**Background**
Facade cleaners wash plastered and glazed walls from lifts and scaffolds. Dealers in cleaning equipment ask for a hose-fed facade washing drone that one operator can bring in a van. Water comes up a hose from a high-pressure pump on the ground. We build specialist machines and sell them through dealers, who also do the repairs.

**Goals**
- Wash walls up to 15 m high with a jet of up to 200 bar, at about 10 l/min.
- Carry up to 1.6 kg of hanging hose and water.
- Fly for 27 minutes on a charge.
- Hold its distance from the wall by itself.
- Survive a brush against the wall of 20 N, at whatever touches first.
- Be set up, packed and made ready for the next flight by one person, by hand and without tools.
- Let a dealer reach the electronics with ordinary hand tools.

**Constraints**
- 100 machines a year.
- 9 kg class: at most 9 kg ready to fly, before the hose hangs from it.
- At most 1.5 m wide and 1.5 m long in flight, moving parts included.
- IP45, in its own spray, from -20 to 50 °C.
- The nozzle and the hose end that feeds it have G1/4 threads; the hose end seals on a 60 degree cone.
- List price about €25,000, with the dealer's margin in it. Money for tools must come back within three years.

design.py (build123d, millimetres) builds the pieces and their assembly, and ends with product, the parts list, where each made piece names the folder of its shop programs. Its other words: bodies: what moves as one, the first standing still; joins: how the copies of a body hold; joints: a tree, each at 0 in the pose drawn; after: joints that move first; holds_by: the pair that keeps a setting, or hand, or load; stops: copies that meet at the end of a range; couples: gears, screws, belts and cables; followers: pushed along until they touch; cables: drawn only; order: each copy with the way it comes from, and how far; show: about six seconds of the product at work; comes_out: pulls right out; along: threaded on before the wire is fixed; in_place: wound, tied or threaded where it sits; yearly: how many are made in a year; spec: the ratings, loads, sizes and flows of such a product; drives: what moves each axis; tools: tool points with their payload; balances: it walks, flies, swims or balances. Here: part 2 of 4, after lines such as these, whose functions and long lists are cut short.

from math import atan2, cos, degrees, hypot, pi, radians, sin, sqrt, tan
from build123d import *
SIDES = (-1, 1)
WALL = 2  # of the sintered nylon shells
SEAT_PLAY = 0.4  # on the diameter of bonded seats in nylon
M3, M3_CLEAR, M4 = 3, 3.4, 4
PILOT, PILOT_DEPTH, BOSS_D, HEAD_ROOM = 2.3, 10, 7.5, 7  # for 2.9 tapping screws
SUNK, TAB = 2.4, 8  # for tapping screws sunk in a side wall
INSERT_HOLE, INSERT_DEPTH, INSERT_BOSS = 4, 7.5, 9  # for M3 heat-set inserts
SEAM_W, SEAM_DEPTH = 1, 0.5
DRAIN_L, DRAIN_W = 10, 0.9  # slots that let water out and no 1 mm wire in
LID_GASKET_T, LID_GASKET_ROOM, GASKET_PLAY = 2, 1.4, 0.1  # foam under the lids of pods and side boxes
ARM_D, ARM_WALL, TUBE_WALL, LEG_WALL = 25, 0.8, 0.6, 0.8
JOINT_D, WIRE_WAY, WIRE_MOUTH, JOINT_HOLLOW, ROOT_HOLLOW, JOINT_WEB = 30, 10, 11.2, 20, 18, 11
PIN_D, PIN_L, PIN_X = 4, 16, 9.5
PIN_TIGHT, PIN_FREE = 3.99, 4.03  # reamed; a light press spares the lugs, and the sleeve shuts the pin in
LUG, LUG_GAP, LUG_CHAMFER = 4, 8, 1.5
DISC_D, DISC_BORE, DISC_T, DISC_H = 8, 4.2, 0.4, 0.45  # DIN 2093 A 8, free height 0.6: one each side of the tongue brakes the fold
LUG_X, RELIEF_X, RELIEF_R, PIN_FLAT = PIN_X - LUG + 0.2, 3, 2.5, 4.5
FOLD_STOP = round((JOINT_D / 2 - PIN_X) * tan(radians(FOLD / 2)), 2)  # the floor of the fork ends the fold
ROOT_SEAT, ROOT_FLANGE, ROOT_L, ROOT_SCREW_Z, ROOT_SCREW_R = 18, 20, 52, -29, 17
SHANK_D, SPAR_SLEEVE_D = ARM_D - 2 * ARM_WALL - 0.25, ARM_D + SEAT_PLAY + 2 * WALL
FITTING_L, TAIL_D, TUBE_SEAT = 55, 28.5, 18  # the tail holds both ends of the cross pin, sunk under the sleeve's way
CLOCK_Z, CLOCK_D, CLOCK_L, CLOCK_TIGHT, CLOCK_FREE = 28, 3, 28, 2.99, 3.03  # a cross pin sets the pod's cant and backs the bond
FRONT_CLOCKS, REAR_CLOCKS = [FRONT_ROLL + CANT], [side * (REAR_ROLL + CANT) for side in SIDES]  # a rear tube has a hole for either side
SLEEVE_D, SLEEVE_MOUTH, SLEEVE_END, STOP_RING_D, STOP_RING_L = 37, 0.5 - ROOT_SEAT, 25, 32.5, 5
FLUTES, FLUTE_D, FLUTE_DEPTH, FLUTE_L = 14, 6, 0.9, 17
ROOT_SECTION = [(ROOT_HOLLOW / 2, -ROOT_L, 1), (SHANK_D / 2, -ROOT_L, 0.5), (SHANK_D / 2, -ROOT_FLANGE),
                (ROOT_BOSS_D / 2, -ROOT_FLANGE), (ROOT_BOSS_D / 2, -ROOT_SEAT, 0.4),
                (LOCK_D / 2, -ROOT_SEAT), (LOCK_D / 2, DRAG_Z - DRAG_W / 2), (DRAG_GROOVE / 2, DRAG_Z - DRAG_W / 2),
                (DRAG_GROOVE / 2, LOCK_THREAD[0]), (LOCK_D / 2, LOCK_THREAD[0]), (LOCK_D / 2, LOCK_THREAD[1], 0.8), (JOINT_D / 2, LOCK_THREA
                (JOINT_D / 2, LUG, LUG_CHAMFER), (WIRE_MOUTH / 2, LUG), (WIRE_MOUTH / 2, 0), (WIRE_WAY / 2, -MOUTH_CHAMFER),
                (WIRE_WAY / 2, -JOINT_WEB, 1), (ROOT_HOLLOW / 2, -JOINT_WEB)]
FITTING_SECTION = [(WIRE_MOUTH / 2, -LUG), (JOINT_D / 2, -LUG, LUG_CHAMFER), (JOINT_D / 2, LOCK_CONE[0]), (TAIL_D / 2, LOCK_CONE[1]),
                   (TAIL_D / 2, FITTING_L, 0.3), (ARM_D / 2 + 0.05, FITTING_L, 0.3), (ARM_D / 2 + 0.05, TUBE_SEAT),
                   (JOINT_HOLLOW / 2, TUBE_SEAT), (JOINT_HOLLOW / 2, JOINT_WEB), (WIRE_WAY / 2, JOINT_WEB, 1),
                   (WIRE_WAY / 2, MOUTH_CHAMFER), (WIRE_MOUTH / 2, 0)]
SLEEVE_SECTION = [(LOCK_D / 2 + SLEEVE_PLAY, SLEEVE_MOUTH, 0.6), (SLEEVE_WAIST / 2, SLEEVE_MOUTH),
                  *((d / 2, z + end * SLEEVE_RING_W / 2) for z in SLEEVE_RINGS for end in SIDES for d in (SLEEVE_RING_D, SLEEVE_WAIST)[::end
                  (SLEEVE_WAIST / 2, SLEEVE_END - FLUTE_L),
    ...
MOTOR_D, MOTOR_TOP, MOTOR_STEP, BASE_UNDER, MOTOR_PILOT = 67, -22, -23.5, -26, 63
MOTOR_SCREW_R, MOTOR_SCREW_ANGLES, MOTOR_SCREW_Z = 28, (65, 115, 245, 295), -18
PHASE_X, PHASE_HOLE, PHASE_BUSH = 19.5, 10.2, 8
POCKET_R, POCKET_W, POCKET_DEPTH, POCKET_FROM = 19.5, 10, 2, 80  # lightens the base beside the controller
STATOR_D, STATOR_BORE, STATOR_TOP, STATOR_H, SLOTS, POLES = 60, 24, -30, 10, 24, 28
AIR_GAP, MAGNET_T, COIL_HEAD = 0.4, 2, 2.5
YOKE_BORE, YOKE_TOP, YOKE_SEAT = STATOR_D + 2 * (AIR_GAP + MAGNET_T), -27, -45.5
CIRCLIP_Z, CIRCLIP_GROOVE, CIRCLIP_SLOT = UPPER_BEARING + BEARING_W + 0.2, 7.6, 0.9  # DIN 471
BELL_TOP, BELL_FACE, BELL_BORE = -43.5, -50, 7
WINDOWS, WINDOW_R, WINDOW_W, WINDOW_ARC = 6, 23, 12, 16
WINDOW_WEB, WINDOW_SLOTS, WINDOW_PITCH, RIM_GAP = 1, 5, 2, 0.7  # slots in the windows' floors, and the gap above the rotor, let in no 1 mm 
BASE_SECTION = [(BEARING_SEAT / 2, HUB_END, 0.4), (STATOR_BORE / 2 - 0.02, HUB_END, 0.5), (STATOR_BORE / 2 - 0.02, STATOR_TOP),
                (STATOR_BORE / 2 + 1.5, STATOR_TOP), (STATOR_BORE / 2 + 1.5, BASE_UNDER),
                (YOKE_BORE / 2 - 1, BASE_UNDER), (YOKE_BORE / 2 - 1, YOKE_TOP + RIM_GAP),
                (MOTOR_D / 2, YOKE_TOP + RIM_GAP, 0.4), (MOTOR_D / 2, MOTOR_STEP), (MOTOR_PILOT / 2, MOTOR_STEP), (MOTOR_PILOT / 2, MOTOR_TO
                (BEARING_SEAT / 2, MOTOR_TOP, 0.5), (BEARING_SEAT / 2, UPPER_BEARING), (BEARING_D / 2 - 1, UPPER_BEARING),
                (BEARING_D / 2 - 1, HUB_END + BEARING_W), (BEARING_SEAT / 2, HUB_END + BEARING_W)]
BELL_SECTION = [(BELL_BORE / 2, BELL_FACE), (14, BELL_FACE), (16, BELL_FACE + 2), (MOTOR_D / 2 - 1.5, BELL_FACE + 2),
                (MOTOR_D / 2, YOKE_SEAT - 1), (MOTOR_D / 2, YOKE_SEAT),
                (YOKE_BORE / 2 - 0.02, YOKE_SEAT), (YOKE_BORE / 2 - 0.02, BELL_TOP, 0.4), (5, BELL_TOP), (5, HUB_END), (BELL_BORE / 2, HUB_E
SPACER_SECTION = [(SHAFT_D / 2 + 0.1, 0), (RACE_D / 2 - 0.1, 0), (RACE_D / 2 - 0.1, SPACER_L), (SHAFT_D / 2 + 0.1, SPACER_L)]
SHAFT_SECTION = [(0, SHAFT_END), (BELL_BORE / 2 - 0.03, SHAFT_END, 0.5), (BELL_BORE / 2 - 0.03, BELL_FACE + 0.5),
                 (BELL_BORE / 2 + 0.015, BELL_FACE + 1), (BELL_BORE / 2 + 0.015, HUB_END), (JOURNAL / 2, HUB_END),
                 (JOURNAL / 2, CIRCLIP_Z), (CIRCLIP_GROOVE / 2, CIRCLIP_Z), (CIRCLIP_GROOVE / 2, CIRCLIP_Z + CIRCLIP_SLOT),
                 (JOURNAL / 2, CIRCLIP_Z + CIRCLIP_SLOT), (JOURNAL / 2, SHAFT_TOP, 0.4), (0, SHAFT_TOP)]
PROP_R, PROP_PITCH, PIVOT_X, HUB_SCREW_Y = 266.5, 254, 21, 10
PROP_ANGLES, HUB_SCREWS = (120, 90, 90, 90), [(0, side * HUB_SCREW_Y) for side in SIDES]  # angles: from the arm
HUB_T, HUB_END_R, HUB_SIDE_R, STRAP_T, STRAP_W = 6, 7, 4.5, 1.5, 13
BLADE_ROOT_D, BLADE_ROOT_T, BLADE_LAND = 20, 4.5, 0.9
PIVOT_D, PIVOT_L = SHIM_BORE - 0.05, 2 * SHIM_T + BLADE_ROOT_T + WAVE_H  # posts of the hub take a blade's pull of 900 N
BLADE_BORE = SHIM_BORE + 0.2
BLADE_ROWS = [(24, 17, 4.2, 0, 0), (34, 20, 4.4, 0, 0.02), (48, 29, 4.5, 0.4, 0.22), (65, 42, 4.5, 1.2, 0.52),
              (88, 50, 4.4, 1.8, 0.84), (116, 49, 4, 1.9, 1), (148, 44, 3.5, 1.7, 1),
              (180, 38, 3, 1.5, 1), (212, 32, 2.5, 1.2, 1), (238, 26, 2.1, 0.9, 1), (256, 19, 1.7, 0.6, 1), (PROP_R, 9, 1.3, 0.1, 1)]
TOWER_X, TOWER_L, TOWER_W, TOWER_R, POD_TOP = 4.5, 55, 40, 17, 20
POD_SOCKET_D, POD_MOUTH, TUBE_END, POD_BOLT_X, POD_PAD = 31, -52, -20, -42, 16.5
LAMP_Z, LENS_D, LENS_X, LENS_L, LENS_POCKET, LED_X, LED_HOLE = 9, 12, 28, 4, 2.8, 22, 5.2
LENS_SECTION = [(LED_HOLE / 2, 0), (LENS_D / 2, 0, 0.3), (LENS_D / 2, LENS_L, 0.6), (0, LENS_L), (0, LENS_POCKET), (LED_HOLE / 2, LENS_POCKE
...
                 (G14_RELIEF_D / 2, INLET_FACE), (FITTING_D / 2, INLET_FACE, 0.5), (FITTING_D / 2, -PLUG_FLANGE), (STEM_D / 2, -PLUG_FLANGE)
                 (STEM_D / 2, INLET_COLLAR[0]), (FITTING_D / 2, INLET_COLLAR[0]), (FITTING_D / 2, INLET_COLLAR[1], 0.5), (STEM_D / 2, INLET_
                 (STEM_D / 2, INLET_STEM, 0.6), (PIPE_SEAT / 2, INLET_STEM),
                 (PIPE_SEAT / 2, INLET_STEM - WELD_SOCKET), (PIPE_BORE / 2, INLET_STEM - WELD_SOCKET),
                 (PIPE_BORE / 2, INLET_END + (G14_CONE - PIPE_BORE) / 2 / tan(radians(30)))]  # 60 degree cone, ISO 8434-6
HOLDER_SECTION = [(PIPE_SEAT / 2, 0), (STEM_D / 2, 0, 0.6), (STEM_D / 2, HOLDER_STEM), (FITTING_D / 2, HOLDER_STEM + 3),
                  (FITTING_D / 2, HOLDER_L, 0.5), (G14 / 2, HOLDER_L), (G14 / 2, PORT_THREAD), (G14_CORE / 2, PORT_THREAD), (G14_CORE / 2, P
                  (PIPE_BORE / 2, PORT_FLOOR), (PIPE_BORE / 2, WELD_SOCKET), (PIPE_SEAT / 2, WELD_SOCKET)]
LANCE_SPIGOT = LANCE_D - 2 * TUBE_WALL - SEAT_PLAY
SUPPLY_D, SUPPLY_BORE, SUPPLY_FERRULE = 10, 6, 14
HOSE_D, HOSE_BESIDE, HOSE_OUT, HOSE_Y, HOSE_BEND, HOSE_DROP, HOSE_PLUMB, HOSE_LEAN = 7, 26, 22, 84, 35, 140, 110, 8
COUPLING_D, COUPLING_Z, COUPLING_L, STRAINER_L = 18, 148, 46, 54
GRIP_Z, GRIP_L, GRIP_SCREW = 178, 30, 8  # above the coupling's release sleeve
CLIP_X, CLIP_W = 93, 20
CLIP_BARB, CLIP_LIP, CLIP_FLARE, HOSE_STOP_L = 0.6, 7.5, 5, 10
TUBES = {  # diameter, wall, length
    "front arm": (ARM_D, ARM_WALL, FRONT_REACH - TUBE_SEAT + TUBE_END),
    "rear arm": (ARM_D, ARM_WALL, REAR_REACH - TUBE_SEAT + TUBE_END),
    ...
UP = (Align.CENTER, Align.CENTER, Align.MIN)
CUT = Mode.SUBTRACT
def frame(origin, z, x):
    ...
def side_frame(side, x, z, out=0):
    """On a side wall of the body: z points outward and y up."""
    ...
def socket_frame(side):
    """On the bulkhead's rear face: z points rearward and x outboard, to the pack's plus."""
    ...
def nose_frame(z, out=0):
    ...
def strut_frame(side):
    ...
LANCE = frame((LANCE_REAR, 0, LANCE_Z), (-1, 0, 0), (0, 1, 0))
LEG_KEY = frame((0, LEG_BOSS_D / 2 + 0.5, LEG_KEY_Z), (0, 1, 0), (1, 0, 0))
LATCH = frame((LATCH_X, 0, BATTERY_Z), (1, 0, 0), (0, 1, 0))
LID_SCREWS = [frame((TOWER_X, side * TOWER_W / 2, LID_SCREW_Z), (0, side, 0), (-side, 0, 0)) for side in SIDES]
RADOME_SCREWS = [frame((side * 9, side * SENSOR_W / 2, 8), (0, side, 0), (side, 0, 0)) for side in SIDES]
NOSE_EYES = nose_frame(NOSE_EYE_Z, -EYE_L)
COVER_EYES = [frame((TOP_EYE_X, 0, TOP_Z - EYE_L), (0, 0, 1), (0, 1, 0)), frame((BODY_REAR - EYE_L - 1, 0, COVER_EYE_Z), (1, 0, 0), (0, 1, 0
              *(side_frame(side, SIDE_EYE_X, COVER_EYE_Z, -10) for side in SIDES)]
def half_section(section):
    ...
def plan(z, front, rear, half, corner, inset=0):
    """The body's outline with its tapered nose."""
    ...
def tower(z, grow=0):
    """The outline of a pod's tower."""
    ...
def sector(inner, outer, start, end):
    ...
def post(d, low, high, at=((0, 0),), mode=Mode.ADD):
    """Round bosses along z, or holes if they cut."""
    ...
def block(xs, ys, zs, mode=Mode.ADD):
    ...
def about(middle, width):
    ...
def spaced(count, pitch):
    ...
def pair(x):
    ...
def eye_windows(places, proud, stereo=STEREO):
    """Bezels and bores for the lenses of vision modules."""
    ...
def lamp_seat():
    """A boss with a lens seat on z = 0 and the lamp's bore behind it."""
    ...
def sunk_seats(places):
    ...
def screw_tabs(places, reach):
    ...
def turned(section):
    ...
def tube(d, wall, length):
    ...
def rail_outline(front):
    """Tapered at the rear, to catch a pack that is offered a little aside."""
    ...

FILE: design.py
def make_battery_bay():
    ceiling, wall_x, rail_z = ROOF_Z - ROOF_T, BULKHEAD_X - BULKHEAD_T, BATTERY_Z + BATTERY_H / 2 - RAIL_H
    with BuildPart() as bay:
        extrude(plan(FLOOR_Z, *OUTLINE), ROOF_Z - FLOOR_Z)
        extrude(plan(FLOOR_Z + BAY_LUG, *OUTLINE, WALL), ceiling - FLOOR_Z - BAY_LUG, mode=CUT)
        extrude(plan(FLOOR_Z, *NOSE_OUTLINE, LEDGE), BAY_LUG, mode=CUT)  # leaves a ledge for the nose gasket
        block((BULKHEAD_X, SIDE_END), about(0, 2 * (BODY_HALF - WALL)), (FLOOR_Z, ceiling), CUT)
        block(about(BRACE_X, BRACE_W), about(0, 2 * BODY_HALF - 10), (ceiling - BRACE_H, ceiling))
        block((SIDE_END, BODY_REAR), about(0, 2 * BODY_HALF), (FLOOR_Z, ceiling), CUT)
        block((wall_x, BULKHEAD_X), about(0, 2 * BODY_HALF - WALL), (FLOOR_Z, ceiling))
        block((BULKHEAD_X, LATCH_X), about(0, DIVIDER_W), (FLOOR_Z, ceiling))
        with BuildSketch(Plane.XZ):  # windows lighten the divider
            with Locations((6, BATTERY_Z), (76, BATTERY_Z)):
                RectangleRounded(64, BATTERY_H - 6, 10)
        extrude(amount=DIVIDER_W / 2, both=True, mode=CUT)
        with BuildSketch(Plane((-64, 0, ceiling))):  # hatch over the electronics
            RectangleRounded(54, 2 * (BODY_HALF - LEDGE), 4)
        extrude(amount=ROOF_T, mode=CUT)
        for side in SIDES:
            extrude(Pos(0, side * RAIL_Y, rail_z) * rail_outline(BULKHEAD_X), ceiling - rail_z)
            with Locations(socket_frame(side)):
                block(about(0, PACK_SEAL + 4), about(0, PACK_SEAL + 4), (-GASKET_ROOM - WALL, 0))
                block(about(0, SOCKET_PLATE + 4), about(0, SOCKET_PLATE + 4), (-SOCKET_SUNK - WALL, 0))
                post(BOSS_D, -SOCKET_SUNK - PILOT_DEPTH, 0, SOCKET_SCREWS)
                block(about(0, PACK_SEAL + 0.6), about(0, PACK_SEAL + 0.6), (-PACK_SEAL_SUNK, 0), CUT)
                block(about(0, SOCKET_PLATE + 0.6), about(0, SOCKET_PLATE + 0.6), (-SOCKET_SUNK, 0), CUT)
                block(about(0, SOCKET_W + SEAT_PLAY), about(0, SOCKET_H + SEAT_PLAY), (-SOCKET_BACK, 0), CUT)
                post(PILOT, 1 - SOCKET_SUNK - PILOT_DEPTH, 0, SOCKET_SCREWS, CUT)
            with Locations(*[side_frame(side, x, z) for x, z in (*BOX_POINTS, PLATE_POINT)]):
                post(INSERT_BOSS, -INSERT_DEPTH - 1.5, -1)
                post(INSERT_HOLE, -INSERT_DEPTH, 0, mode=CUT)
            with Locations(side_frame(side, BOX_X, BOX_Z + BOX_WIRE_Z)):
                post(BOX_WIRE_D, -WALL, 0, mode=CUT)
                post(PORT_SEAL + 1, PLATE_T - GASKET_ROOM, 0, mode=CUT)
            with Locations(*[side_frame(side, VENT_X, VENT_Z + z, -WALL / 2) * Rot(35, 0, 0) for z in spaced(VENTS, VENT_PITCH)]):
                Box(VENT_L, VENT_W, 8, mode=CUT)  # louvres shed the spray
        for x, y in BAY_SCREWS:
            block(about(x, 9), about(y * 1.05, 15), (FLOOR_Z, FLOOR_Z + BAY_LUG))
        extrude(plan(FLOOR_Z, *NOSE_OUTLINE, GASKET_IN - 0.1) - plan(FLOOR_Z, *NOSE_OUTLINE, LEDGE + 0.3), GASKET_ROOM, mode=CUT)
        extrude(plan(ROOF_Z, *OUTLINE, LEDGE + 1) - plan(ROOF_Z, *OUTLINE, LEDGE + 1 + ROOF_T), 6)  # stiffens the open roof against its gasket
        block((BODY_FRONT, SIDE_END - 20), about(0, 2 * BODY_HALF), (ROOF_Z, TOP_Z), CUT)
        block(about(REAR_BRACE_X, BRACE_W - 1), about(0, 2 * (BODY_HALF - LEDGE - 1)), (ROOF_Z, ROOF_Z + BRACE_H))
        post(HEAD_ROOM - 0.5, FLOOR_Z + BAY_LUG, ROOF_Z, [POST_SCREW], CUT)  # the screw goes in through the insert of the latch's plunger
        post(PLUNGER_D + 1, BATTERY_Z + LATCH_STEM_D / 2 - DETENT, ROOF_Z, [POST_SCREW], CUT)
        post(PLUNGER_D + 2, PLUNGER_TOP, ROOF_Z + BRACE_H, [POST_SCREW], CUT)
        block((BODY_FRONT, BODY_FRONT + LEDGE), about(0, DRAIN_L), (FLOOR_Z, FLOOR_Z + DRAIN_W), CUT)  # scupper
        post(M3_CLEAR + 0.2, FLOOR_Z, FLOOR_Z + BAY_LUG, [*BAY_SCREWS, POST_SCREW], CUT)
        post(BOSS_D, ROOF_Z, ROOF_Z + COVER_BOSS, COVER_SCREWS)
        post(PILOT, ROOF_Z + 1, ROOF_Z + COVER_BOSS, COVER_SCREWS, CUT)
        with Locations(nose_frame(FAN_Z)):
            post(INTAKE_D, -WALL, 0, mode=CUT)
            with GridLocations(FAN_PITCH, FAN_PITCH, 2, 2):
                post(4.8, -WALL, 0, mode=CUT)
        with Locations(nose_frame(CAMERA_Z)):
            post(CAMERA_LENS + 5, 0, 3)
            post(CAMERA_LENS + SEAT_PLAY, -WALL, 3, mode=CUT)
        eye_windows([NOSE_EYES], 1)
        with Locations(LATCH):
            post(M4 + 1, LATCH_FLOOR - 8, 0, mode=CUT)
            post(LATCH_STEM_D + 0.5, LATCH_FLOOR, 0, mode=CUT)
            for side in SIDES:
                block(about(0, DIVIDER_FLUTE_W), [side * z for z in DIVIDER_FLUTE_ZS], (-1.5, 0), CUT)
        sweep_angle = (LATCH_TURN + LATCH_LUG) / 2
        for middle in (0, 180):
            extrude(LATCH * sector(4.2, DIVIDER_W / 2 + 1, middle - sweep_angle, middle + sweep_angle), -LATCH_NOTCH, mode=CUT)
    return bay.part


def make_battery_rail():
    """The lower guide of a pack, held by four of the deck's screws with their heads sunk in it."""
    with BuildPart() as rail:
        extrude(rail_outline(BULKHEAD_X + 5), RAIL_H)
        screws = [(x, 0) for x, _ in DECK_SCREWS[::2]]
        post(M3_CLEAR + 0.2, 0, RAIL_H, screws, CUT)
        with BuildSketch(Plane(((screws[0][0] + screws[-1][0]) / 2, 0, RAIL_FLOOR))):
            SlotCenterToCenter(screws[-1][0] - screws[0][0], HEAD_ROOM)
        extrude(amount=RAIL_H, mode=CUT)
    return rail.part


def make_top_cover():
    seat, ledge_z = ROOF_Z + COVER_BOSS, ROOF_Z + GASKET_ROOM
    with BuildPart() as cover:
        loft([plan(*row) for row in COVER_ROWS])
        loft([plan(*row) for row in COVER_ROOM], mode=CUT)
        extrude(plan(ROOF_Z, *OUTLINE, GASKET_IN - 0.1), GASKET_ROOM, mode=CUT)
        extrude(plan(ledge_z, *OUTLINE, LEDGE + 0.3), WALL + 1, mode=CUT)
        post(HEAD_ROOM + 3, seat, TOP_Z - 1, COVER_SCREWS)
        block(about(BRACE_X, BRACE_W), [y for _, y in COVER_SCREWS[:2]], (TOP_Z - WALL - BRACE_H, TOP_Z - 1))
        post(INSERT_BOSS, TOP_Z - WALL - BRACE_H, TOP_Z - 1, BRACE_POINTS)
        post(INSERT_HOLE, TOP_Z - INSERT_DEPTH, TOP_Z, BRACE_POINTS, CUT)
        post(HEAD_ROOM + 0.5, seat + WALL, TOP_Z, COVER_SCREWS, CUT)
        post(M3_CLEAR + 0.2, seat, TOP_Z, COVER_SCREWS, CUT)
        post(GROMMET_HOLE, TOP_Z - WALL, TOP_Z, [GROMMET_AT], CUT)
        post(GROMMET_HOLE + 5, TOP_Z - WALL, TOP_Z - GROMMET_PANEL, [GROMMET_AT], CUT)
        eye_windows(COVER_EYES[:1], 0.6)
        eye_windows(COVER_EYES[1:], 3)
    return cover.part


def make_battery_latch():
    with BuildPart() as latch:
        for z, inset in ((0, LATCH_RAMP_W), (LATCH_RAMP, 0)):  # the ramp draws the packs home against their seals
            with BuildSketch(Plane.XY.offset(z)):
                SlotOverall(2 * (LATCH_R - inset), LATCH_W - 2 * inset)
        loft()
        extrude(latch.faces().sort_by(Axis.Z)[-1], LATCH_T - LATCH_RAMP)
        for side in SIDES:
            block((side * 7, side * (LATCH_R - 2)), about(0, 5), (LATCH_T, LATCH_T + 6))  # finger wings
        chamfer(latch.edges().group_by(Axis.Z)[-1], 0.8)
        post(LATCH_W - 0.2, 0, LATCH_T)
        post(LATCH_STEM_D, -LATCH_STEM_L, 0)
        with PolarLocations(BALL_R, 2, 90 - LATCH_TURN, 2 * LATCH_TURN):  # detents, open and shut
            post(BALL_D, -LATCH_STEM_L, -LATCH_NOTCH - 1, mode=CUT)
        for middle in (0, 180):  # quarter-turn stops
            start = middle - (LATCH_TURN + LATCH_LUG) / 2
            extrude(sector(4.5, LATCH_W / 2 - 0.1, start, start + LATCH_LUG), 0.4 - LATCH_NOTCH)
        post(SHOULDER_D + 0.3, -LATCH_STEM_L, LATCH_T, mode=CUT)
    return latch.part


def make_vent_cover():
    """Overlapping louvres slope down and out. What passes them falls in a trap before the mesh and drains."""
    fan_screws = [(x, y) for x in about(0, FAN_PITCH) for y in about(0, FAN_PITCH)]
    with BuildPart() as gaps:
        with Locations(*[Pos(0, y, (GRILLE_T + INTAKE_TRAP) / 2) * Rot(45, 0, 0) for y in spaced(LOUVRES, LOUVRE_PITCH)]):
            Box(INTAKE_D + 2, LOUVRE_GAP, 2 * GRILLE_T)
        post(INTAKE_D, INTAKE_TRAP, GRILLE_T, mode=Mode.INTERSECT)
    with BuildPart() as cover:
        with BuildSketch():
            RectangleRounded(FAN_S + 16, FAN_S + 3, 6)
        extrude(amount=GRILLE_FOOT)
        chamfer(cover.edges().group_by(Axis.Z)[-1], 1)
        post(INTAKE_D + 2.4, 0, GRILLE_T)
        post(FILTER_D + 0.4, 0, FILTER_T - 0.1, mode=CUT)
        post(INTAKE_D, 0, INTAKE_TRAP, mode=CUT)
        add(gaps.part, mode=CUT)
        block(about(0, DRAIN_L), (-FAN_S, 0), (0, DRAIN_W), CUT)
        post(4.8, 0, GRILLE_FOOT, fan_screws, CUT)
    return cover.part


def make_air_filter():
    with BuildPart() as pad:
        post(FILTER_D, 0, FILTER_T)
    return pad.part


def make_outlet_filter():
    with BuildPart() as pad:
        with BuildSketch():
            RectangleRounded(VENT_L + 6, (VENTS + 1) * VENT_PITCH, 3)
        extrude(amount=FILTER_T)
    return pad.part


def make_pack_seal():
    with BuildPart() as seal:
        with BuildSketch():
            RectangleRounded(PACK_SEAL, PACK_SEAL, 4)
            RectangleRounded(PACK_SEAL_BORE, PACK_SEAL_BORE, 1.5, mode=CUT)
        extrude(amount=PACK_SEAL_T)
    return seal.part


def make_damper_pad():
    with BuildPart() as pad:
        with BuildSketch():
            RectangleRounded(CONTROLLER - 4, CONTROLLER - 4, 3)
        extrude(amount=DAMPER_T)
    return pad.part


def sink_outline():
    pitch, corners = (SINK_W - FIN_T) / (FINS - 1), []
    for k in range(FINS):
        x = SINK_W / 2 - k * pitch
        corners += [(x, SINK_BASE), (x, SINK_H), (x - FIN_T, SINK_H), (x - FIN_T, SINK_BASE)]
    return [(-SINK_W / 2, 0), (SINK_W / 2, 0), *corners[1:-1]]


def make_heat_sink():
    with BuildPart() as sink:
        with BuildSketch(Plane.YZ):
            Polygon(*sink_outline(), align=None)
        extrude(amount=COMPUTER_L / 2, both=True)
    return sink.part


def make_power_board():
    with BuildPart() as board:
        with BuildSketch():
            Rectangle(BOARD_L, BOARD_W)
        extrude(amount=BOARD_T)
        post(3.2, 0, BOARD_T, BOARD_HOLES, CUT)
        for d, pitch, plugs in ((4.5, PACK_PINS, PACK_PLUGS), (1.8, ARM_PINS, ARM_PLUGS)):
            post(d, 0, BOARD_T, [(x, pin) for x, y in plugs for pin in about(y, pitch)], CUT)
    return board.part


# Arms

def knuckle_reliefs(z, y):
    """The two open steps beside a knuckle, from y outward."""
    with BuildSketch(Plane.XY.offset(z)) as sketch:
        with Locations(*[(RELIEF_X + JOINT_D / 2, side * (y + JOINT_D / 2)) for side in SIDES]):
            RectangleRounded(JOINT_D, JOINT_D, RELIEF_R)
    return sketch.sketch


def joint_face(end):
    """What is cut from the end to leave the joint face and the lugs, whose corner is eased for the fold."""
    with BuildSketch(Plane.XZ) as sketch:
        Polygon(*[(x, end * z) for x, z in ((-JOINT_D, 0), (LUG_X, 0), (LUG_X, LUG - LUG_CHAMFER),
                                            (LUG_X + LUG_CHAMFER, LUG), (-JOINT_D, LUG))][::end], align=None)
    return sketch.sketch


def make_arm_root():
    with BuildPart() as root:
        revolve(half_section(ROOT_SECTION), Axis.Z)
        extrude(joint_face(1), JOINT_D, both=True, mode=CUT)
        block((0, JOINT_D), about(0, LUG_GAP), (-FOLD_STOP, LUG), CUT)
        extrude(knuckle_reliefs(LUG, PIN_L / 2), -LUG - PIN_FLAT, mode=CUT)
        with Locations(Plane.XZ):
            post(PIN_TIGHT, -PIN_L, PIN_L, [(PIN_X, 0)], CUT)
            post(M3, -SHANK_D, SHANK_D, [(0, ROOT_SCREW_Z)], CUT)
    return root.part


def make_arm_fitting():
    with BuildPart() as fitting:
        revolve(half_section(FITTING_SECTION), Axis.Z)
        extrude(joint_face(-1), JOINT_D, both=True, mode=CUT)
        extrude(knuckle_reliefs(-LUG, LUG_GAP / 2 - DISC_H), LUG + FOLD_STOP, mode=CUT)
        with Locations(Plane.XZ):
            post(PIN_FREE, -LUG_GAP, LUG_GAP, [(PIN_X, 0)], CUT)
        with Locations(Plane.YZ):
            post(CLOCK_TIGHT, -TAIL_D, TAIL_D, [(0, CLOCK_Z)], CUT)
    return fitting.part


def make_lock_sleeve():
    with BuildPart() as sleeve:
        revolve(half_section(SLEEVE_SECTION), Axis.Z)
        with PolarLocations(SLEEVE_D / 2 - FLUTE_DEPTH + FLUTE_D / 2, FLUTES):
            post(FLUTE_D, SLEEVE_END - FLUTE_L, SLEEVE_END, mode=CUT)
    return sleeve.part


def make_sleeve_stop_ring():
    bore = (ARM_D + SEAT_PLAY) / 2
    return turned([(bore, 0), (STOP_RING_D / 2, 0), (STOP_RING_D / 2, 1.5), (bore + 1.2, STOP_RING_L), (bore, STOP_RING_L)])


def clock_hole(length):
    return length + TUBE_SEAT - CLOCK_Z


def arm_tube(d, wall, length, clock_angles):
    """z runs inward from the pod, whose bolt lies along x."""
    with BuildPart() as piece:
        add(tube(d, wall, length))
        with Locations(Plane.YZ):
            post(M3_CLEAR, -d, d, [(0, TUBE_END - POD_BOLT_X)], CUT)
        with Locations(*[Rot(0, 0, angle) * Location(Plane.XZ) for angle in clock_angles]):
            post(CLOCK_FREE, -d, d, [(0, clock_hole(length))], CUT)
    return piece.part


def make_front_arm_tube():
    return arm_tube(*TUBES["front arm"], FRONT_CLOCKS)


def make_rear_arm_tube():
    return arm_tube(*TUBES["rear arm"], REAR_CLOCKS)


def spar(d, wall, length):
    """z runs inward from the root's flange."""
    with BuildPart() as piece:
        add(tube(d, wall, length))
        with Locations(Plane.XZ):
            post(M3_CLEAR, -d, d, [(0, -ROOT_SCREW_Z - ROOT_FLANGE)], CUT)
    return piece.part


def make_front_spar():
    return spar(*TUBES["front spar"])


def make_rear_spar():
    return spar(*TUBES["rear spar"])


def motor_screws():
    return [(MOTOR_SCREW_R * cos(radians(a)), MOTOR_SCREW_R * sin(radians(a))) for a in MOTOR_SCREW_ANGLES]


def make_motor_pod():
    with BuildPart() as pod:
        with BuildSketch(Plane.XZ):
            with BuildLine():
                Polyline((TOWER_W / 2 - 1, -11), (0, -11), (0, MOTOR_STEP + 0.3), (MOTOR_D / 2, MOTOR_STEP + 0.3), (MOTOR_D / 2, -19))
                RadiusArc((MOTOR_D / 2, -19), (TOWER_W / 2 - 1, -11), -24)
            make_face()
        revolve(axis=Axis.Z)
        extrude(tower(MOTOR_TOP), POD_TOP - MOTOR_TOP)
        with Locations(Plane.YZ):
            post(POD_SOCKET_D, POD_MOUTH, -10)
            for x in (POD_MOUTH, POD_BOLT_X + 6):
                post(POD_SOCKET_D + 1.6, x, x + 4)
        post(9, -POD_PAD, POD_PAD, [(POD_BOLT_X, 0)])
        extrude(tower(MOTOR_TOP, -WALL), POD_TOP - MOTOR_TOP, mode=CUT)
        post(MOTOR_PILOT + 0.3, MOTOR_STEP, MOTOR_TOP, mode=CUT)
        block((-MOTOR_D / 2, 0), about(0, 3), (MOTOR_STEP, MOTOR_TOP + DRAIN_W), CUT)  # drain, below the arm's mouth
        extrude(tower(POD_GASKET_Z) - tower(POD_GASKET_Z, -POD_LEDGE), -WALL)
        sunk_seats(LID_SCREWS)
        extrude(tower(POD_GASKET_Z, -WALL), LID_GASKET_T, mode=CUT)
        with BuildSketch(Plane.XY.offset(POD_SEAM_Z)):
            Circle(MOTOR_D / 2 + 1)
            Circle(MOTOR_D / 2 - SEAM_DEPTH, mode=CUT)
        extrude(amount=SEAM_W, mode=CUT)
        for side in SIDES:
            with BuildSketch(Plane.XZ.offset(side * TOWER_W / 2)):
                with Locations(*[(x, POD_FLUTE_Z) for x in POD_FLUTE_XS]):
                    SlotOverall(POD_FLUTE_L, 2 * SEAM_W, rotation=90)
            extrude(amount=SEAM_DEPTH, both=True, mode=CUT)
        with Locations(Plane.YZ):
            post(POD_SOCKET_D - 2, TUBE_END - 3, TUBE_END + WALL)
            post(ARM_D + SEAT_PLAY, POD_MOUTH, TUBE_END, mode=CUT)
            post(ARM_D - 5, TUBE_END, 0, mode=CUT)
            with Locations((0, LAMP_Z, LENS_X)):
                lamp_seat()
            with Locations((0, 0, POD_MOUTH)):
                Cone(ARM_D / 2 + 0.8, ARM_D / 2 - 0.2, 1, align=UP, mode=CUT)
        post(M3_CLEAR, -POD_PAD, POD_PAD, [(POD_BOLT_X, 0)], CUT)
        post(M3_CLEAR, MOTOR_TOP, 0, motor_screws(), CUT)
        post(HEAD_ROOM, MOTOR_SCREW_Z, 0, motor_screws(), CUT)
    return pod.part


def make_pod_gasket():
    with BuildPart() as gasket:
        extrude(tower(0, -WALL - GASKET_PLAY) - tower(0, GASKET_PLAY - POD_LEDGE), LID_GASKET_T)
    return gasket.part


def make_front_pod_lid():
    crown = POD_TOP + 5
    with BuildPart() as lid:
        extrude(tower(POD_TOP), crown - POD_TOP)
        fillet(lid.edges().group_by(Axis.Z)[-1], 3)
        with Locations((MAST_X, 0, POD_TOP)):
            Cone(MAST_D / 2, MAST_TOP_D / 2, MAST_TOP - POD_TOP, align=UP)
        fillet(lid.edges().group_by(Axis.Z)[-1], 3)
        post(DIPOLE_D + SEAT_PLAY, POD_TOP, MAST_TOP - 3, [(MAST_X, 0)], CUT)
        extrude(tower(POD_TOP, -POD_LEDGE), LID_RECESS, mode=CUT)
        with Locations((MAST_X, 0, POD_TOP + LID_RECESS)):
            Cone(MAST_D / 2 - WALL, MAST_TOP_D / 2 - 1.3, MAST_TOP - POD_TOP - LID_RECESS - 18, align=UP, mode=CUT)
        screw_tabs(LID_SCREWS, crown - 1 - LID_SCREW_Z)
    return lid.part


def make_rear_pod_lid():
    with BuildPart() as lid:
        with BuildSketch(Plane((CAP_X, 0, CAP_Z - 3))) as rim:
            RectangleRounded(CAP_D - 2, CAP_D - 2, CAP_D / 2 - 2)
        loft([tower(POD_TOP), rim.sketch])
        post(CAP_D, CAP_Z - 3, CAP_Z, [(CAP_X, 0)])
        post(CAP_D - 4 - SEAT_PLAY, CAP_Z, CAP_Z + 3, [(CAP_X, 0)])
        chamfer(lid.edges().group_by(Axis.Z)[-1], 0.5)
        post(CAP_D - 9, CAP_Z, CAP_Z + 3, [(CAP_X, 0)], CUT)
        with BuildSketch(Plane((CAP_X - 2, 0, POD_TOP))) as window:
            SlotOverall(34, 18)
        extrude(window.sketch, CAP_Z - POD_TOP, mode=CUT)
        screw_tabs(LID_SCREWS, POD_TOP + 1 - LID_SCREW_Z)
    return lid.part


def make_antenna_cap():
    with BuildPart() as cap:
        Cone(CAP_D / 2, CAP_TOP_D / 2, CAP_H, align=UP)
        fillet(cap.edges().group_by(Axis.Z)[-1], 5)
        revolve(half_section([(0, 0), (CAP_D / 2 - 2, 0), (CAP_D / 2 - 2, 6), (CAP_TOP_D / 2 - 1.5, CAP_H - 1.5, 3), (0, CAP_H - 1.5)]), Axis.Z, mode=CUT)
    return cap.part


def make_lamp_lens():
    return turned(LENS_SECTION)


# Motors and propellers

def make_motor_base():
    with BuildPart() as base:
        revolve(half_section(BASE_SECTION), Axis.Z)
        post(M3, BASE_UNDER, MOTOR_TOP, [*motor_screws(), *ESC_SCREWS], CUT)
        post(PHASE_HOLE, BASE_UNDER, MOTOR_TOP, [(PHASE_X, 0)], CUT)
        with BuildSketch(Plane.XY.offset(MOTOR_TOP)):
            with BuildLine(mode=Mode.PRIVATE) as middle:
                CenterArc((0, 0), POCKET_R, POCKET_FROM, 360 - 2 * POCKET_FROM)
            SlotArc(middle.wire(), POCKET_W)
        extrude(amount=POCKET_DEPTH, dir=(0, 0, -1), mode=CUT)
    return base.part


def bell_windows(radius, width):
    with BuildSketch(Plane.XY.offset(BELL_FACE)) as sketch:
        for k in range(WINDOWS):
            with BuildLine(mode=Mode.PRIVATE) as middle:
                CenterArc((0, 0), radius, k * 360 / WINDOWS - WINDOW_ARC / 2, WINDOW_ARC)
            SlotArc(middle.wire(), width)
    return sketch.sketch


def make_motor_bell():
    with BuildPart() as bell:
        revolve(half_section(BELL_SECTION), Axis.Z)
        extrude(bell_windows(WINDOW_R, WINDOW_W), BELL_TOP - WINDOW_WEB - BELL_FACE, dir=(0, 0, 1), mode=CUT)
        for out in spaced(WINDOW_SLOTS, WINDOW_PITCH):
            extrude(bell_windows(WINDOW_R + out, DRAIN_W), BELL_TOP - BELL_FACE, dir=(0, 0, 1), mode=CUT)
        post(M3, BELL_FACE, BELL_TOP, HUB_SCREWS, CUT)
    return bell.part


def make_motor_shaft():
    return turned(SHAFT_SECTION)


def make_bearing_spacer():
    return turned(SPACER_SECTION)


def hub_outline():
    """Four arcs round the screws, joined by their tangents."""
    lean = atan2(PIVOT_X, HUB_SCREW_Y) + atan2(HUB_END_R - HUB_SIDE_R, sqrt(PIVOT_X**2 + HUB_SCREW_Y**2 - (HUB_END_R - HUB_SIDE_R) ** 2))
    tip_x, tip_y = PIVOT_X + HUB_END_R / cos(lean), HUB_SCREW_Y + HUB_SIDE_R / sin(lean)
    with BuildSketch() as sketch:
        Polygon((tip_x, 0), (0, tip_y), (-tip_x, 0), (0, -tip_y), align=None)
        fillet(sketch.vertices().filter_by_position(Axis.X, -1, 1), HUB_SIDE_R)
        fillet(sketch.vertices().filter_by_position(Axis.Y, -1, 1), HUB_END_R)
    return sketch.sketch


def make_propeller_hub():
    with BuildPart() as hub:
        extrude(hub_outline(), HUB_T)
        post(BELL_BORE, 0, HUB_T, mode=CUT)
        post(PIVOT_D, -PIVOT_L, 0, pair(PIVOT_X))
        post(M3, -PIVOT_L, HUB_T, pair(PIVOT_X), CUT)
        post(M3_CLEAR, 0, HUB_T, HUB_SCREWS, CUT)
    return hub.part


def make_hub_strap():
    with BuildPart() as strap:
        with BuildSketch():
            SlotCenterToCenter(2 * PIVOT_X, STRAP_W)
        extrude(amount=STRAP_T)
        post(M3_CLEAR, 0, STRAP_T, pair(PIVOT_X), CUT)
    return strap.part


def aerofoil(radius, chord, thick, camber, share):
    """A cambered section with its leading edge toward +y, sheared to the pitch so that it draws along z."""
    slope, stations = share * PROP_PITCH / (2 * pi * radius), (0, 0.06, 0.18, 0.35, 0.55, 0.78, 1)
    with BuildSketch(Plane.YZ.offset(radius - PIVOT_X)) as sketch:
        with BuildLine():
            skins = []
            for face in SIDES:
                halves = [BLADE_LAND / 2 + (thick - BLADE_LAND) / 2 * sin(pi * u**0.7) for u in stations]
                skins.append([(chord * (0.45 - u), slope * chord * (0.45 - u) + 4 * camber * u * (1 - u) + face * half) for u, half in zip(stations, halves)])
                Spline(*skins[-1])
            Line(skins[0][0], skins[1][0])
            Line(skins[0][-1], skins[1][-1])
        make_face()
    return sketch.sketch


def make_blade_ccw():
    with BuildPart() as blade:
        loft([aerofoil(*row) for row in BLADE_ROWS])
        r, h = BLADE_ROOT_D / 2, BLADE_ROOT_T / 2
        revolve(half_section([(0, -h), (r - 0.2, -h), (r, -0.8), (r, 0.8), (r - 0.2, h), (0, h)]), Axis.Z)
        post(BLADE_BORE, -h, h, mode=CUT)
    return blade.part


def make_blade_cw():
    with BuildPart() as blade:
        add(make_blade_ccw())
        mirror(about=Plane.XZ, mode=Mode.REPLACE)
    return blade.part

# Rotor guards

def make_guard_hub():
    low, arch = GUARD_Z - GUARD_RING / 2, POD_SOCKET_D + 2.4
    with BuildPart() as hub:
        extrude(tower(low, 4.3), GUARD_RING)
        with Locations(Plane.YZ):
            post(arch + 6, POD_BOLT_X - 7, -12)
        block((POD_BOLT_X - 7, -12), about(0, arch + 6), (low, 0))
        block((POD_MOUTH, 0), about(0, 2 * arch), (-arch, low), CUT)
        sockets = [*(strut_frame(side) for side in SIDES), frame((MIDDLE_START, 0, GUARD_Z), (1, 0, 0), (0, 0, 1))]
        with BuildSketch(Plane.XY.offset(GUARD_Z)):  # webs behind the side sockets
            tip = (strut_frame(1) * Pos(0, 0, NODE_DEPTH - 2)).position
            Polygon((POD_BOLT_X - 4, -arch / 2), (tip.X, -tip.Y), (4, -TOWER_W / 2), (4, TOWER_W / 2), (tip.X, tip.Y), (POD_BOLT_X - 4, arch / 2), align=None)
        extrude(amount=2, both=True)
        with Locations(*sockets):
            post(NODE_D - 0.4, -8, NODE_DEPTH)
            post(STRUT_D + SEAT_PLAY, 0, NODE_DEPTH + 5, mode=CUT)
        extrude(tower(low, 0.3), arch, both=True, mode=CUT)
        with Locations(Plane.YZ):
            post(arch, POD_MOUTH, -10, mode=CUT)
        block((POD_MOUTH, -10), about(0, arch), (-arch, 0), CUT)
        post(10, 0, POD_PAD, [(POD_BOLT_X, 0)], CUT)
        post(11, POD_PAD, POD_PAD + WALL, [(POD_BOLT_X, 0)])
        post(HEAD_ROOM, POD_PAD + WALL, arch, [(POD_BOLT_X, 0)], CUT)
        post(M3_CLEAR, 0, arch, [(POD_BOLT_X, 0)], CUT)
    return hub.part


def guard_post(spread, strut_angle):
    """The strut's socket at the top, a notch for each hoop and, on an end post, an eye for the chord."""
    with BuildPart() as piece:
        with Locations((0, 0, -POST_L)):
            Cone(POST_D / 2, POST_TOP_D / 2, POST_L + NODE_D / 2 + 2, align=UP)
        fillet(piece.edges().filter_by(GeomType.CIRCLE), 2)
        with Locations(Rot(0, 0, strut_angle) * Location(Plane.YZ)):
            post(NODE_D, -NODE_DEPTH, POST_TOP_D / 2 + 0.5)
            post(STRUT_D + SEAT_PLAY, -NODE_DEPTH, -STRUT_STOP, mode=CUT)
        with Locations(*[Pos(0, 0, -drop) * Rot(0, 0, spread) for drop in ARC_DROPS]):
            block((0, POST_D / 2 + ARC_D + 0.5), about(0, POST_D + 2), about(0, ARC_D + 3.6))
            with Locations(Plane.XZ):
                post(ARC_D + SEAT_PLAY, -POST_D, POST_D, [(ARC_R - GUARD_R, 0)], CUT)
            block((ARC_R - GUARD_R, POST_D), about(0, 2 * POST_D), about(0, ARC_D + SEAT_PLAY), CUT)
        if spread:
            with Locations(Plane.XZ):
                post(ROD_D + 4.4, -NODE_D / 2, NODE_D, [(0, -CHORD_DROP)])
                post(ROD_D + SEAT_PLAY, -NODE_D, NODE_D, [(0, -CHORD_DROP)], CUT)
    return piece.part


def make_guard_middle_post():
    return guard_post(0, 0)


def make_guard_left_post():
    return guard_post(GUARD_SPREAD, STRUT_ANGLE)


def make_guard_right_post():
    with BuildPart() as piece:
        add(make_guard_left_post())
        mirror(about=Plane.XZ, mode=Mode.REPLACE)
    return piece.part


def make_guard_side_strut():
    return tube(*TUBES["side strut"])


def make_guard_middle_strut():
    return tube(*TUBES["middle strut"])


def make_guard_chord():
    return tube(*TUBES["chord"])


def make_guard_hoop():
    with BuildPart() as hoop:
        with BuildSketch(Plane.XZ):
            with Locations((ARC_R, 0)):
                Circle(ARC_D / 2)
                Circle(ARC_D / 2 - ROD_WALL, mode=CUT)
        revolve(axis=Axis.Z, revolution_arc=2 * (GUARD_SPREAD + ARC_OVER))
    return hoop.part


# Legs

def make_leg_socket():
    with BuildPart() as socket:
        revolve(half_section(LEG_SOCKET_SECTION), Axis.Z)
        with Locations(LEG_KEY):
            post(M3, -LEG_BOSS_D / 2, 0, mode=CUT)
    return socket.part


def make_leg_ferrule():
    return turned(FERRULE_SECTION)


def make_leg_collar():
    return turned(COLLAR_SECTION)


def make_leg_strut():
    with BuildPart() as strut:
        add(tube(*TUBES["leg"]))
        with BuildSketch(Plane.XZ):  # the key screw's tip clocks the leg in either slot
            with Locations((0, LEG_END - LEG_START)):
                SlotCenterToCenter(2 * LEG_KEY_L, LEG_KEY_W, rotation=90)
        extrude(amount=LEG_D, both=True, mode=CUT)
    return strut.part


def make_leg_tee():
    with BuildPart() as tee:
        with Locations(Plane.YZ):
            post(TEE_D, -TEE_L / 2, TEE_L / 2)
        chamfer(tee.edges().filter_by(GeomType.CIRCLE), 0.8)
        revolve(half_section([(0, 0), (TEE_D / 2 - 0.5, 0), (LEG_D / 2 + TEE_WALL, LEG_START),
                              (LEG_D / 2 + TEE_WALL, TEE_H, 1.2), (0, TEE_H)]), Axis.Z)
        revolve(half_section([(0, LEG_START), (LEG_D / 2 + SEAT_PLAY / 2, LEG_START), (LEG_D / 2 + SEAT_PLAY / 2, TEE_H - 0.5),
                              (LEG_D / 2 + 0.6, TEE_H), (0, TEE_H)]), Axis.Z, mode=CUT)
        with Locations(Plane.YZ):
            post(SKID_D + SEAT_PLAY, -TEE_L, TEE_L, mode=CUT)
    return tee.part


def make_skid():
    return tube(*TUBES["skid"])


def make_skid_foot():
    with BuildPart() as foot:
        Cone(FOOT_D / 2, FOOT_D / 2 - 0.4, FOOT_L, align=UP)
        fillet(foot.edges().group_by(Axis.Z)[-1], 5)
        post(FOOT_BORE, 0, FOOT_DEPTH, mode=CUT)
    return foot.part


# Washing kit

def make_side_plate():
    """Flat, with x as on the aircraft and y for its height."""
    (box_front, box_rear), (box_low, box_high), (front, rear) = about(BOX_X, BOX_L), about(BOX_Z, BOX_H), about(STRAP_X, UPRIGHT_W)
    with BuildPart() as plate:
        with BuildSketch() as outline:
            Polygon((box_front, BAND_LOW), (BAND_END, BAND_LOW), (BAND_END, BAND_HIGH), (rear, BAND_HIGH), (rear, TOP_Z + 2),
                    (front, TOP_Z + 2), (front, box_high), (box_front, box_high), align=None)
            fillet(outline.vertices(), BOX_R - 1)
        extrude(amount=PLATE_T)
        post(M3_CLEAR + 0.2, 0, PLATE_T, [*BOX_POINTS, PLATE_POINT, *SADDLE_POINTS], CUT)
        post(PORT_SEAL + 1, 0, PLATE_T, [(BOX_X, BOX_Z + BOX_WIRE_Z)], CUT)
    return plate.part


def box_mouth(z, inset):
    """An outline at an even distance inside a side box's walls and corner bosses."""
    corner = BOX_BOSS + 2 * (BOX_CORNER + inset)
    with BuildSketch(Plane.XY.offset(z)) as sketch:
        Rectangle(BOX_L - 2 * (BOX_WALL + inset), BOX_H - 2 * (BOX_WALL + inset))
        with GridLocations(BOX_L, BOX_H, 2, 2):
            Rectangle(corner, corner, mode=CUT)
        fillet(sketch.vertices().sort_by_distance((0, 0, 0))[:4], BOX_BOSS_R + inset)
        fillet(sketch.vertices().sort_by_distance((0, 0, 0))[-8:], 1)
    return sketch.sketch


def make_side_box():
    with BuildPart() as box:
        with BuildSketch():
            RectangleRounded(BOX_L, BOX_H, BOX_R)
        extrude(amount=BOX_DEEP)
        with BuildSketch(Plane.XY.offset(WALL)):
            RectangleRounded(BOX_L - 2 * BOX_WALL, BOX_H - 2 * BOX_WALL, BOX_R - BOX_WALL)
            with Locations(*LID_POINTS):
                RectangleRounded(BOX_BOSS, BOX_BOSS, BOX_BOSS_R, mode=CUT)
        extrude(amount=BOX_DEEP, mode=CUT)
        with BuildSketch(Plane.XY.offset(BOX_GASKET_Z)):
            RectangleRounded(BOX_L, BOX_H, BOX_R)
            add(box_mouth(0, BOX_LEDGE), mode=CUT)
        extrude(amount=-BOX_WALL)
        post(PILOT, BOX_DEEP - PILOT_DEPTH, BOX_DEEP, LID_POINTS, CUT)
        post(M3_CLEAR + 0.2, 0, WALL, pair(BOX_SCREW), CUT)
        post(BOX_WIRE_D, 0, WALL, [(0, BOX_WIRE_Z)], CUT)
        block(about(0, DRAIN_L), (-BOX_H / 2, BOX_WALL - BOX_H / 2), about(BOX_DEEP / 2, DRAIN_W), CUT)  # drain
    return box.part


def make_box_gasket():
    with BuildPart() as gasket:
        extrude(box_mouth(0, GASKET_PLAY) - box_mouth(0, BOX_LEDGE - GASKET_PLAY), LID_GASKET_T)
    return gasket.part


def make_port_seal():
    """Seals the cable way from the bay to a side box, and lines its hole in the plate."""
    return tube(PORT_SEAL, (PORT_SEAL - BOX_WIRE_D) / 2, GASKET_T)


def make_side_box_lid():
    with BuildPart() as lid:
        with BuildSketch():
            RectangleRounded(BOX_L, BOX_H, BOX_R)
        extrude(amount=LID_T)
        fillet(lid.edges().group_by(Axis.Z)[-1], 1.8)
        post(M3_CLEAR, 0, LID_T, LID_POINTS, CUT)
    return lid.part


def make_lance_saddle():
    front, rear = about(STRAP_X, UPRIGHT_W)
    with BuildPart() as saddle:
        with BuildSketch(Plane.YZ.offset(front)) as arch:
            half = [(56, TOP_Z + 1), (63.5, 398), (69.5, 390), (BODY_HALF, 390), (BODY_HALF, TOP_Z + 3), (BODY_HALF - 10, ARCH_TOP)]
            Polygon(*half, *[(-y, z) for y, z in half[::-1]], align=None)
            fillet(arch.vertices().group_by(Axis.Y)[-1], 8)
        extrude(amount=UPRIGHT_W)
        with BuildSketch(Plane.XZ):
            Polygon((CRADLE_FRONT, CLAMP_SEAT), (CRADLE_FRONT, CLAMP_SEAT - CRADLE_HALF), (front - 10, TOP_Z + 3),
                    (rear, TOP_Z + 3), (rear, CLAMP_SEAT), align=None)
        extrude(amount=CRADLE_HALF, both=True)
        block((CLAMP_XS[1] + CLAMP_W, front - 3), about(0, 2 * CRADLE_HALF - 8), (TOP_Z, LANCE_Z - LANCE_D / 2 - 3), CUT)
        with BuildSketch(Plane((BRACE_X, 0, TOP_Z))):  # the front foot takes the lance's moment
            SlotCenterToCenter(2 * BRACE_POINTS[1][1], CLAMP_W, rotation=90)
        extrude(amount=BRACE_FOOT)
        block(about(BRACE_X, 2 * BRACE_W), about(0, 2 * CRADLE_HALF), (TOP_Z, CLAMP_SEAT))
        post(M3_CLEAR + 0.2, TOP_Z, TOP_Z + BRACE_FOOT, BRACE_POINTS, CUT)
        for x, _, z in CRADLE_POINTS[::2]:
            with BuildSketch(Plane((x, 0, z))):
                RectangleRounded(CLAMP_W + 6 * (x in CLAMP_XS), CLAMP_L + 2, 5)
            extrude(amount=-INSERT_DEPTH - 3)
        with Locations(LANCE):
            post(LANCE_D + 1, 0, LANCE_L, mode=CUT)
            for x in CLAMP_XS:
                post(LANCE_D + 2 * CLAMP_WALL + 2, *about(LANCE_REAR - x, CLAMP_W + 0.6), mode=CUT)
        with Locations(*CRADLE_POINTS):
            post(INSERT_HOLE, -INSERT_DEPTH, 0, mode=CUT)
        with Locations(*[side_frame(side, x, z) for side in SIDES for x, z in SADDLE_POINTS]):
            post(INSERT_HOLE, -2 * INSERT_DEPTH, 0, mode=CUT)
    return saddle.part


def clamp_outline():
    with BuildSketch() as sketch:
        Circle(LANCE_D / 2 + CLAMP_WALL)
        Rectangle(CLAMP_L, 2 * (CLAMP_GAP + CLAMP_EAR))
        fillet(sketch.vertices().filter_by_position(Axis.X, -CLAMP_Y, CLAMP_Y), 2.2)
    return sketch.sketch


def make_lance_clamp():
    """A slit collar: one of the two screws that hold it on the saddle also draws it shut."""
    with BuildPart() as clamp:
        extrude(clamp_outline(), CLAMP_W / 2, both=True)
        post(CLAMP_BORE, *about(0, CLAMP_W), mode=CUT)
        block((0, CLAMP_L), about(0, 2 * CLAMP_GAP), about(0, CLAMP_W), CUT)
        with Locations(Plane.XZ):
            post(M3_CLEAR, -LANCE_D, LANCE_D, pair(CLAMP_Y), CUT)
    return clamp.part


def make_radar_pedestal():
    with BuildPart() as foot:
        for z, length, width in ((LANCE_Z, CLAMP_W, 2 * CLAMP_Y + CLAMP_W), (LANCE_Z + 20, CLAMP_W + 2, 2 * CLAMP_Y + CLAMP_W - 1),
                                 (SENSOR_Z - 3, CLAMP_W + 12, 2 * CLAMP_Y + CLAMP_W)):
            with BuildSketch(Plane.XY.offset(z)):
                RectangleRounded(length, width, CLAMP_W / 2 - 0.5)
        loft()
        with BuildSketch(Plane.XY.offset(SENSOR_Z)):
            RectangleRounded(SENSOR_L, SENSOR_W, SENSOR_R)
        extrude(amount=-3)
        with BuildSketch(Plane.XY.offset(SENSOR_Z)):
            RectangleRounded(SENSOR_L - 2 * WALL - SEAT_PLAY, SENSOR_W - 2 * WALL - SEAT_PLAY, SENSOR_R - WALL)
        extrude(amount=WALL)
        with Locations(Plane.YZ):
            post(LANCE_D + 1, -SENSOR_L, SENSOR_L, [(0, LANCE_Z)], CUT)
            post(16, -SENSOR_L, SENSOR_L, [(0, LANCE_Z + 26)], CUT)
        legs = [(0, side * CLAMP_Y) for side in SIDES]
        post(M3_CLEAR, LANCE_Z, SENSOR_Z, legs, CUT)
        post(HEAD_ROOM, LANCE_Z + SENSOR_FOOT, SENSOR_Z + WALL, legs, CUT)
        with BuildSketch(Plane((RADAR_LEAD, 0, SENSOR_Z))):  # passes the radar's plug
            RectangleRounded(SIGNAL_W + 2, SIGNAL_L + 3, 1.5)
        extrude(amount=3, both=True, mode=CUT)
        screw_tabs([Pos(0, 0, SENSOR_Z) * place for place in RADOME_SCREWS], TAB)
    return foot.part


def make_radome():
    with BuildPart() as radome:
        with BuildSketch():
            RectangleRounded(SENSOR_L, SENSOR_W, SENSOR_R)
        extrude(amount=SENSOR_H)
        fillet(radome.edges().group_by(Axis.Z)[-1], 4)
        with BuildSketch():
            RectangleRounded(SENSOR_L - 2 * WALL, SENSOR_W - 2 * WALL, SENSOR_R - WALL)
        extrude(amount=SENSOR_H - 2.5, mode=CUT)
        sunk_seats(RADOME_SCREWS)
    return radome.part


def make_belly_plate():
    with BuildPart() as plate:
        with BuildSketch(Plane((BELLY_X, 0, 0))):
            RectangleRounded(BELLY_L, BELLY_W, 8)
        extrude(amount=PLATE_T)
        post(M3_CLEAR + 0.2, 0, PLATE_T, BELLY_POINTS, CUT)
    return plate.part


def make_lance_tube():
    return tube(*TUBES["lance"])


def make_pressure_pipe():
    return tube(*TUBES["pipe"])


def make_pipe_damper():
    """Keeps the pipe from ringing with the rotors. It is slit to go on after the welding."""
    outside = LANCE_D - 2 * TUBE_WALL + 0.6
    with BuildPart() as damper:
        add(tube(outside, (outside - PIPE_D + 0.6) / 2, DAMPER_T))
        block(about(0, PIPE_D - 1.6), (-outside, 0), (0, DAMPER_T), CUT)
    return damper.part


def make_lance_end_plug():
    """Slides sideways between the inlet's two collars, and holds it by its flats against a spanner's torque."""
    rear = -PLUG_FLANGE - PLUG_KEY
    with BuildPart() as plug:
        revolve(half_section([(0, rear), (LANCE_D / 2, rear, 0.5), (LANCE_D / 2, 0), (LANCE_SPIGOT / 2, 0), (LANCE_SPIGOT / 2, PLUG_L, 0.5), (0, PLUG_L)]), Axis.Z)
        for d, low in ((STEM_D + SEAT_PLAY, rear), (FITTING_D + SEAT_PLAY, INLET_COLLAR[0] - 0.2)):
            post(d, low, PLUG_L, mode=CUT)
            block(about(0, d), (0, LANCE_D), (low, PLUG_L), CUT)
        block(about(0, FLATS + 0.3), about(0, LANCE_D), (rear, -PLUG_FLANGE), CUT)
    return plug.part


def spanner_flats(low, high):
    for side in SIDES:
        block((side * FLATS / 2, side * FITTING_D), about(0, FITTING_D), (low, high), CUT)


def make_lance_inlet():
    with BuildPart() as inlet:
        revolve(half_section(INLET_SECTION), Axis.Z)
        spanner_flats(INLET_FACE, -PLUG_FLANGE)
    return inlet.part


def make_nozzle_holder():
    with BuildPart() as holder:
        revolve(half_section(HOLDER_SECTION), Axis.Z)
        spanner_flats(HOLDER_L - HOLDER_HEX, HOLDER_L)
    return holder.part


def make_nozzle_shroud():
    """Guides the nozzle's holder, which is free to slide as pipe and tube warm."""
    spigot, room = LANCE_SPIGOT / 2, (FITTING_D + SEAT_PLAY) / 2
    return turned([(room, -SHROUD_SPIGOT, 0.5), (spigot, -SHROUD_SPIGOT, 0.5), (spigot, 0), (LANCE_D / 2 + 1.5, 0, 0.8),
                   (LANCE_D / 2 + 1.5, 10), (SHROUD_D / 2, 15), (SHROUD_D / 2, SHROUD_L, 0.8), (room, SHROUD_L)])


def make_bow_hub():
    with BuildPart() as hub:
        post(LANCE_D + 6, -BOW_GAP / 2 - 6, BOW_GAP / 2 + 6)
        chamfer(hub.edges().filter_by(GeomType.CIRCLE), 1)
        with Locations(*[frame((side * BOW_ROOT, 0, z), (side, 0, 0), (0, 0, 1)) for side in SIDES for z in about(0, BOW_GAP)]):
            post(ROD_D + 5, -2, NODE_DEPTH)
            post(ROD_D + SEAT_PLAY, 0, NODE_DEPTH, mode=CUT)
        post(LANCE_D + SEAT_PLAY, -BOW_GAP, BOW_GAP, mode=CUT)
    return hub.part


def make_bow_rod():
    return tube(*TUBES["bow"])


def make_bow_tip():
    outer, inner, straight = BOW_GAP / 2 + 3.7, BOW_GAP / 2 - 3.7, NODE_DEPTH / 2 + 3
    with BuildPart() as tip:
        with BuildSketch(Plane.XZ):
            Polygon((-outer, 0), (-inner, 0), (-inner, straight), (0, BOW_TIP - 14), (inner, straight), (inner, 0), (outer, 0),
                    (outer, straight), (3, BOW_TIP), (-3, BOW_TIP), (-outer, straight), align=None)
        extrude(amount=3.7, both=True)
        fillet(tip.edges().filter_by(Axis.Y).filter_by_position(Axis.Z, 1, BOW_TIP), 2.5)
        post(ROD_D + SEAT_PLAY, 0, NODE_DEPTH / 2, pair(BOW_GAP / 2), CUT)
    return tip.part


def make_coupling_clamp():
    """A double collar round the leg and the hose coupling, slit between its bores."""
    with BuildPart() as clamp:
        with BuildSketch():
            Circle(LEG_D / 2 + TEE_WALL)
            with Locations((HOSE_BESIDE, 0)):
                Circle(COUPLING_D / 2 + TEE_WALL)
            Rectangle(HOSE_BESIDE, COUPLING_D, align=(Align.MIN, Align.CENTER))
            Circle(LEG_BORE / 2, mode=CUT)
            with Locations((HOSE_BESIDE, 0)):
                Circle(COUPLING_D / 2 + 0.05, mode=CUT)
            Rectangle(HOSE_BESIDE, 4 * CLAMP_GAP, align=(Align.MIN, Align.CENTER), mode=CUT)
        extrude(amount=GRIP_L / 2, both=True)
        with Locations(Plane.XZ):
            post(M3_CLEAR, -LEG_D, LEG_D, grip_screws(), CUT)
            post(HEAD_ROOM + 2, -LEG_D, -COUPLING_D / 2, grip_screws(), CUT)
            post(HEAD_ROOM + 2, COUPLING_D / 2, LEG_D, grip_screws(), CUT)
    return clamp.part


def grip_screws():
    return [((HOSE_BESIDE + (LEG_D - COUPLING_D) / 2) / 2, side * GRIP_SCREW) for side in SIDES]


def make_hose_clip():
    """The hose snaps in from above, and hangs by its stop sleeve on the clip's front face."""
    mouth = SUPPLY_D / 2 - CLIP_BARB
    with BuildPart() as clip:
        with BuildSketch():
            Circle(SKID_D / 2 + WALL)
            Rectangle(SUPPLY_D, HOSE_OUT, align=(Align.CENTER, Align.MIN))
            with Locations((0, HOSE_OUT)):
                Circle(SUPPLY_D / 2 + WALL)
                Rectangle(CLIP_LIP, SUPPLY_D + 2 * WALL, align=(Align.MAX, Align.CENTER))
                Circle(SUPPLY_D / 2 + 0.05, mode=CUT)
                Polygon((0, mouth), (-CLIP_LIP / 2, mouth), (-CLIP_LIP, mouth + 1.4), (-CLIP_LIP, -mouth - 1.4), (-CLIP_LIP / 2, -mouth), (0, -mouth),
                        align=None, mode=CUT)
            Circle(SKID_D / 2 + SEAT_PLAY / 2, mode=CUT)
        extrude(amount=CLIP_W / 2, both=True)
        with Locations((0, HOSE_OUT, CLIP_W / 2 - CLIP_FLARE)):  # where the hose bends down
            Cone(SUPPLY_D / 2, SUPPLY_D / 2 + WALL / 2, CLIP_FLARE, align=UP, mode=CUT)
    return clip.part


# Bought units

def make_stator():
    low, root = STATOR_TOP - STATOR_H, STATOR_BORE / 2 + 5
    with BuildPart() as stator:
        post(STATOR_D, low, STATOR_TOP)
        post(STATOR_D - 2.4, low, STATOR_TOP, mode=CUT)
        with PolarLocations(STATOR_D / 2, SLOTS, 180 / SLOTS):
            block((-2, 1), about(0, 1.6), (low, STATOR_TOP), CUT)
        post(2 * root + 1, low, STATOR_TOP)
        with PolarLocations(root, SLOTS):
            block((0, STATOR_D / 2 - root - 0.6), about(0, 2), (low, STATOR_TOP))
            block((1, STATOR_D / 2 - root - 1.8), about(0, 4.3), (low - COIL_HEAD, STATOR_TOP + COIL_HEAD))
        post(STATOR_BORE, low, STATOR_TOP, mode=CUT)
    return stator.part


def make_magnet_ring():
    with BuildPart() as ring:
        post(YOKE_BORE + 1, STATOR_TOP - STATOR_H, STATOR_TOP)
        post(STATOR_D + 2 * AIR_GAP, STATOR_TOP - STATOR_H, STATOR_TOP, mode=CUT)
        with PolarLocations(STATOR_D / 2, POLES):
            block((0, MAGNET_T), about(0, 1.2), (STATOR_TOP - STATOR_H, STATOR_TOP), CUT)
        revolve(half_section([(YOKE_BORE / 2, YOKE_SEAT, 0.3), (MOTOR_D / 2, YOKE_SEAT), (MOTOR_D / 2, YOKE_TOP), (YOKE_BORE / 2, YOKE_TOP)]), Axis.Z)
    return ring.part


def make_circlip():
    with BuildPart() as ring:
        with BuildSketch():
            with Locations((0, 0.3)):
                Circle(CIRCLIP_GROOVE / 2 + 1.2)
            Rectangle(6.6, 6.2, align=(Align.CENTER, Align.MAX))
            Circle(CIRCLIP_GROOVE / 2, mode=CUT)
            Rectangle(1.8, 8, align=(Align.CENTER, Align.MAX), mode=CUT)
            with Locations((-2.1, -5), (2.1, -5)):
                Circle(0.6, mode=CUT)
        extrude(amount=0.8)
    return ring.part
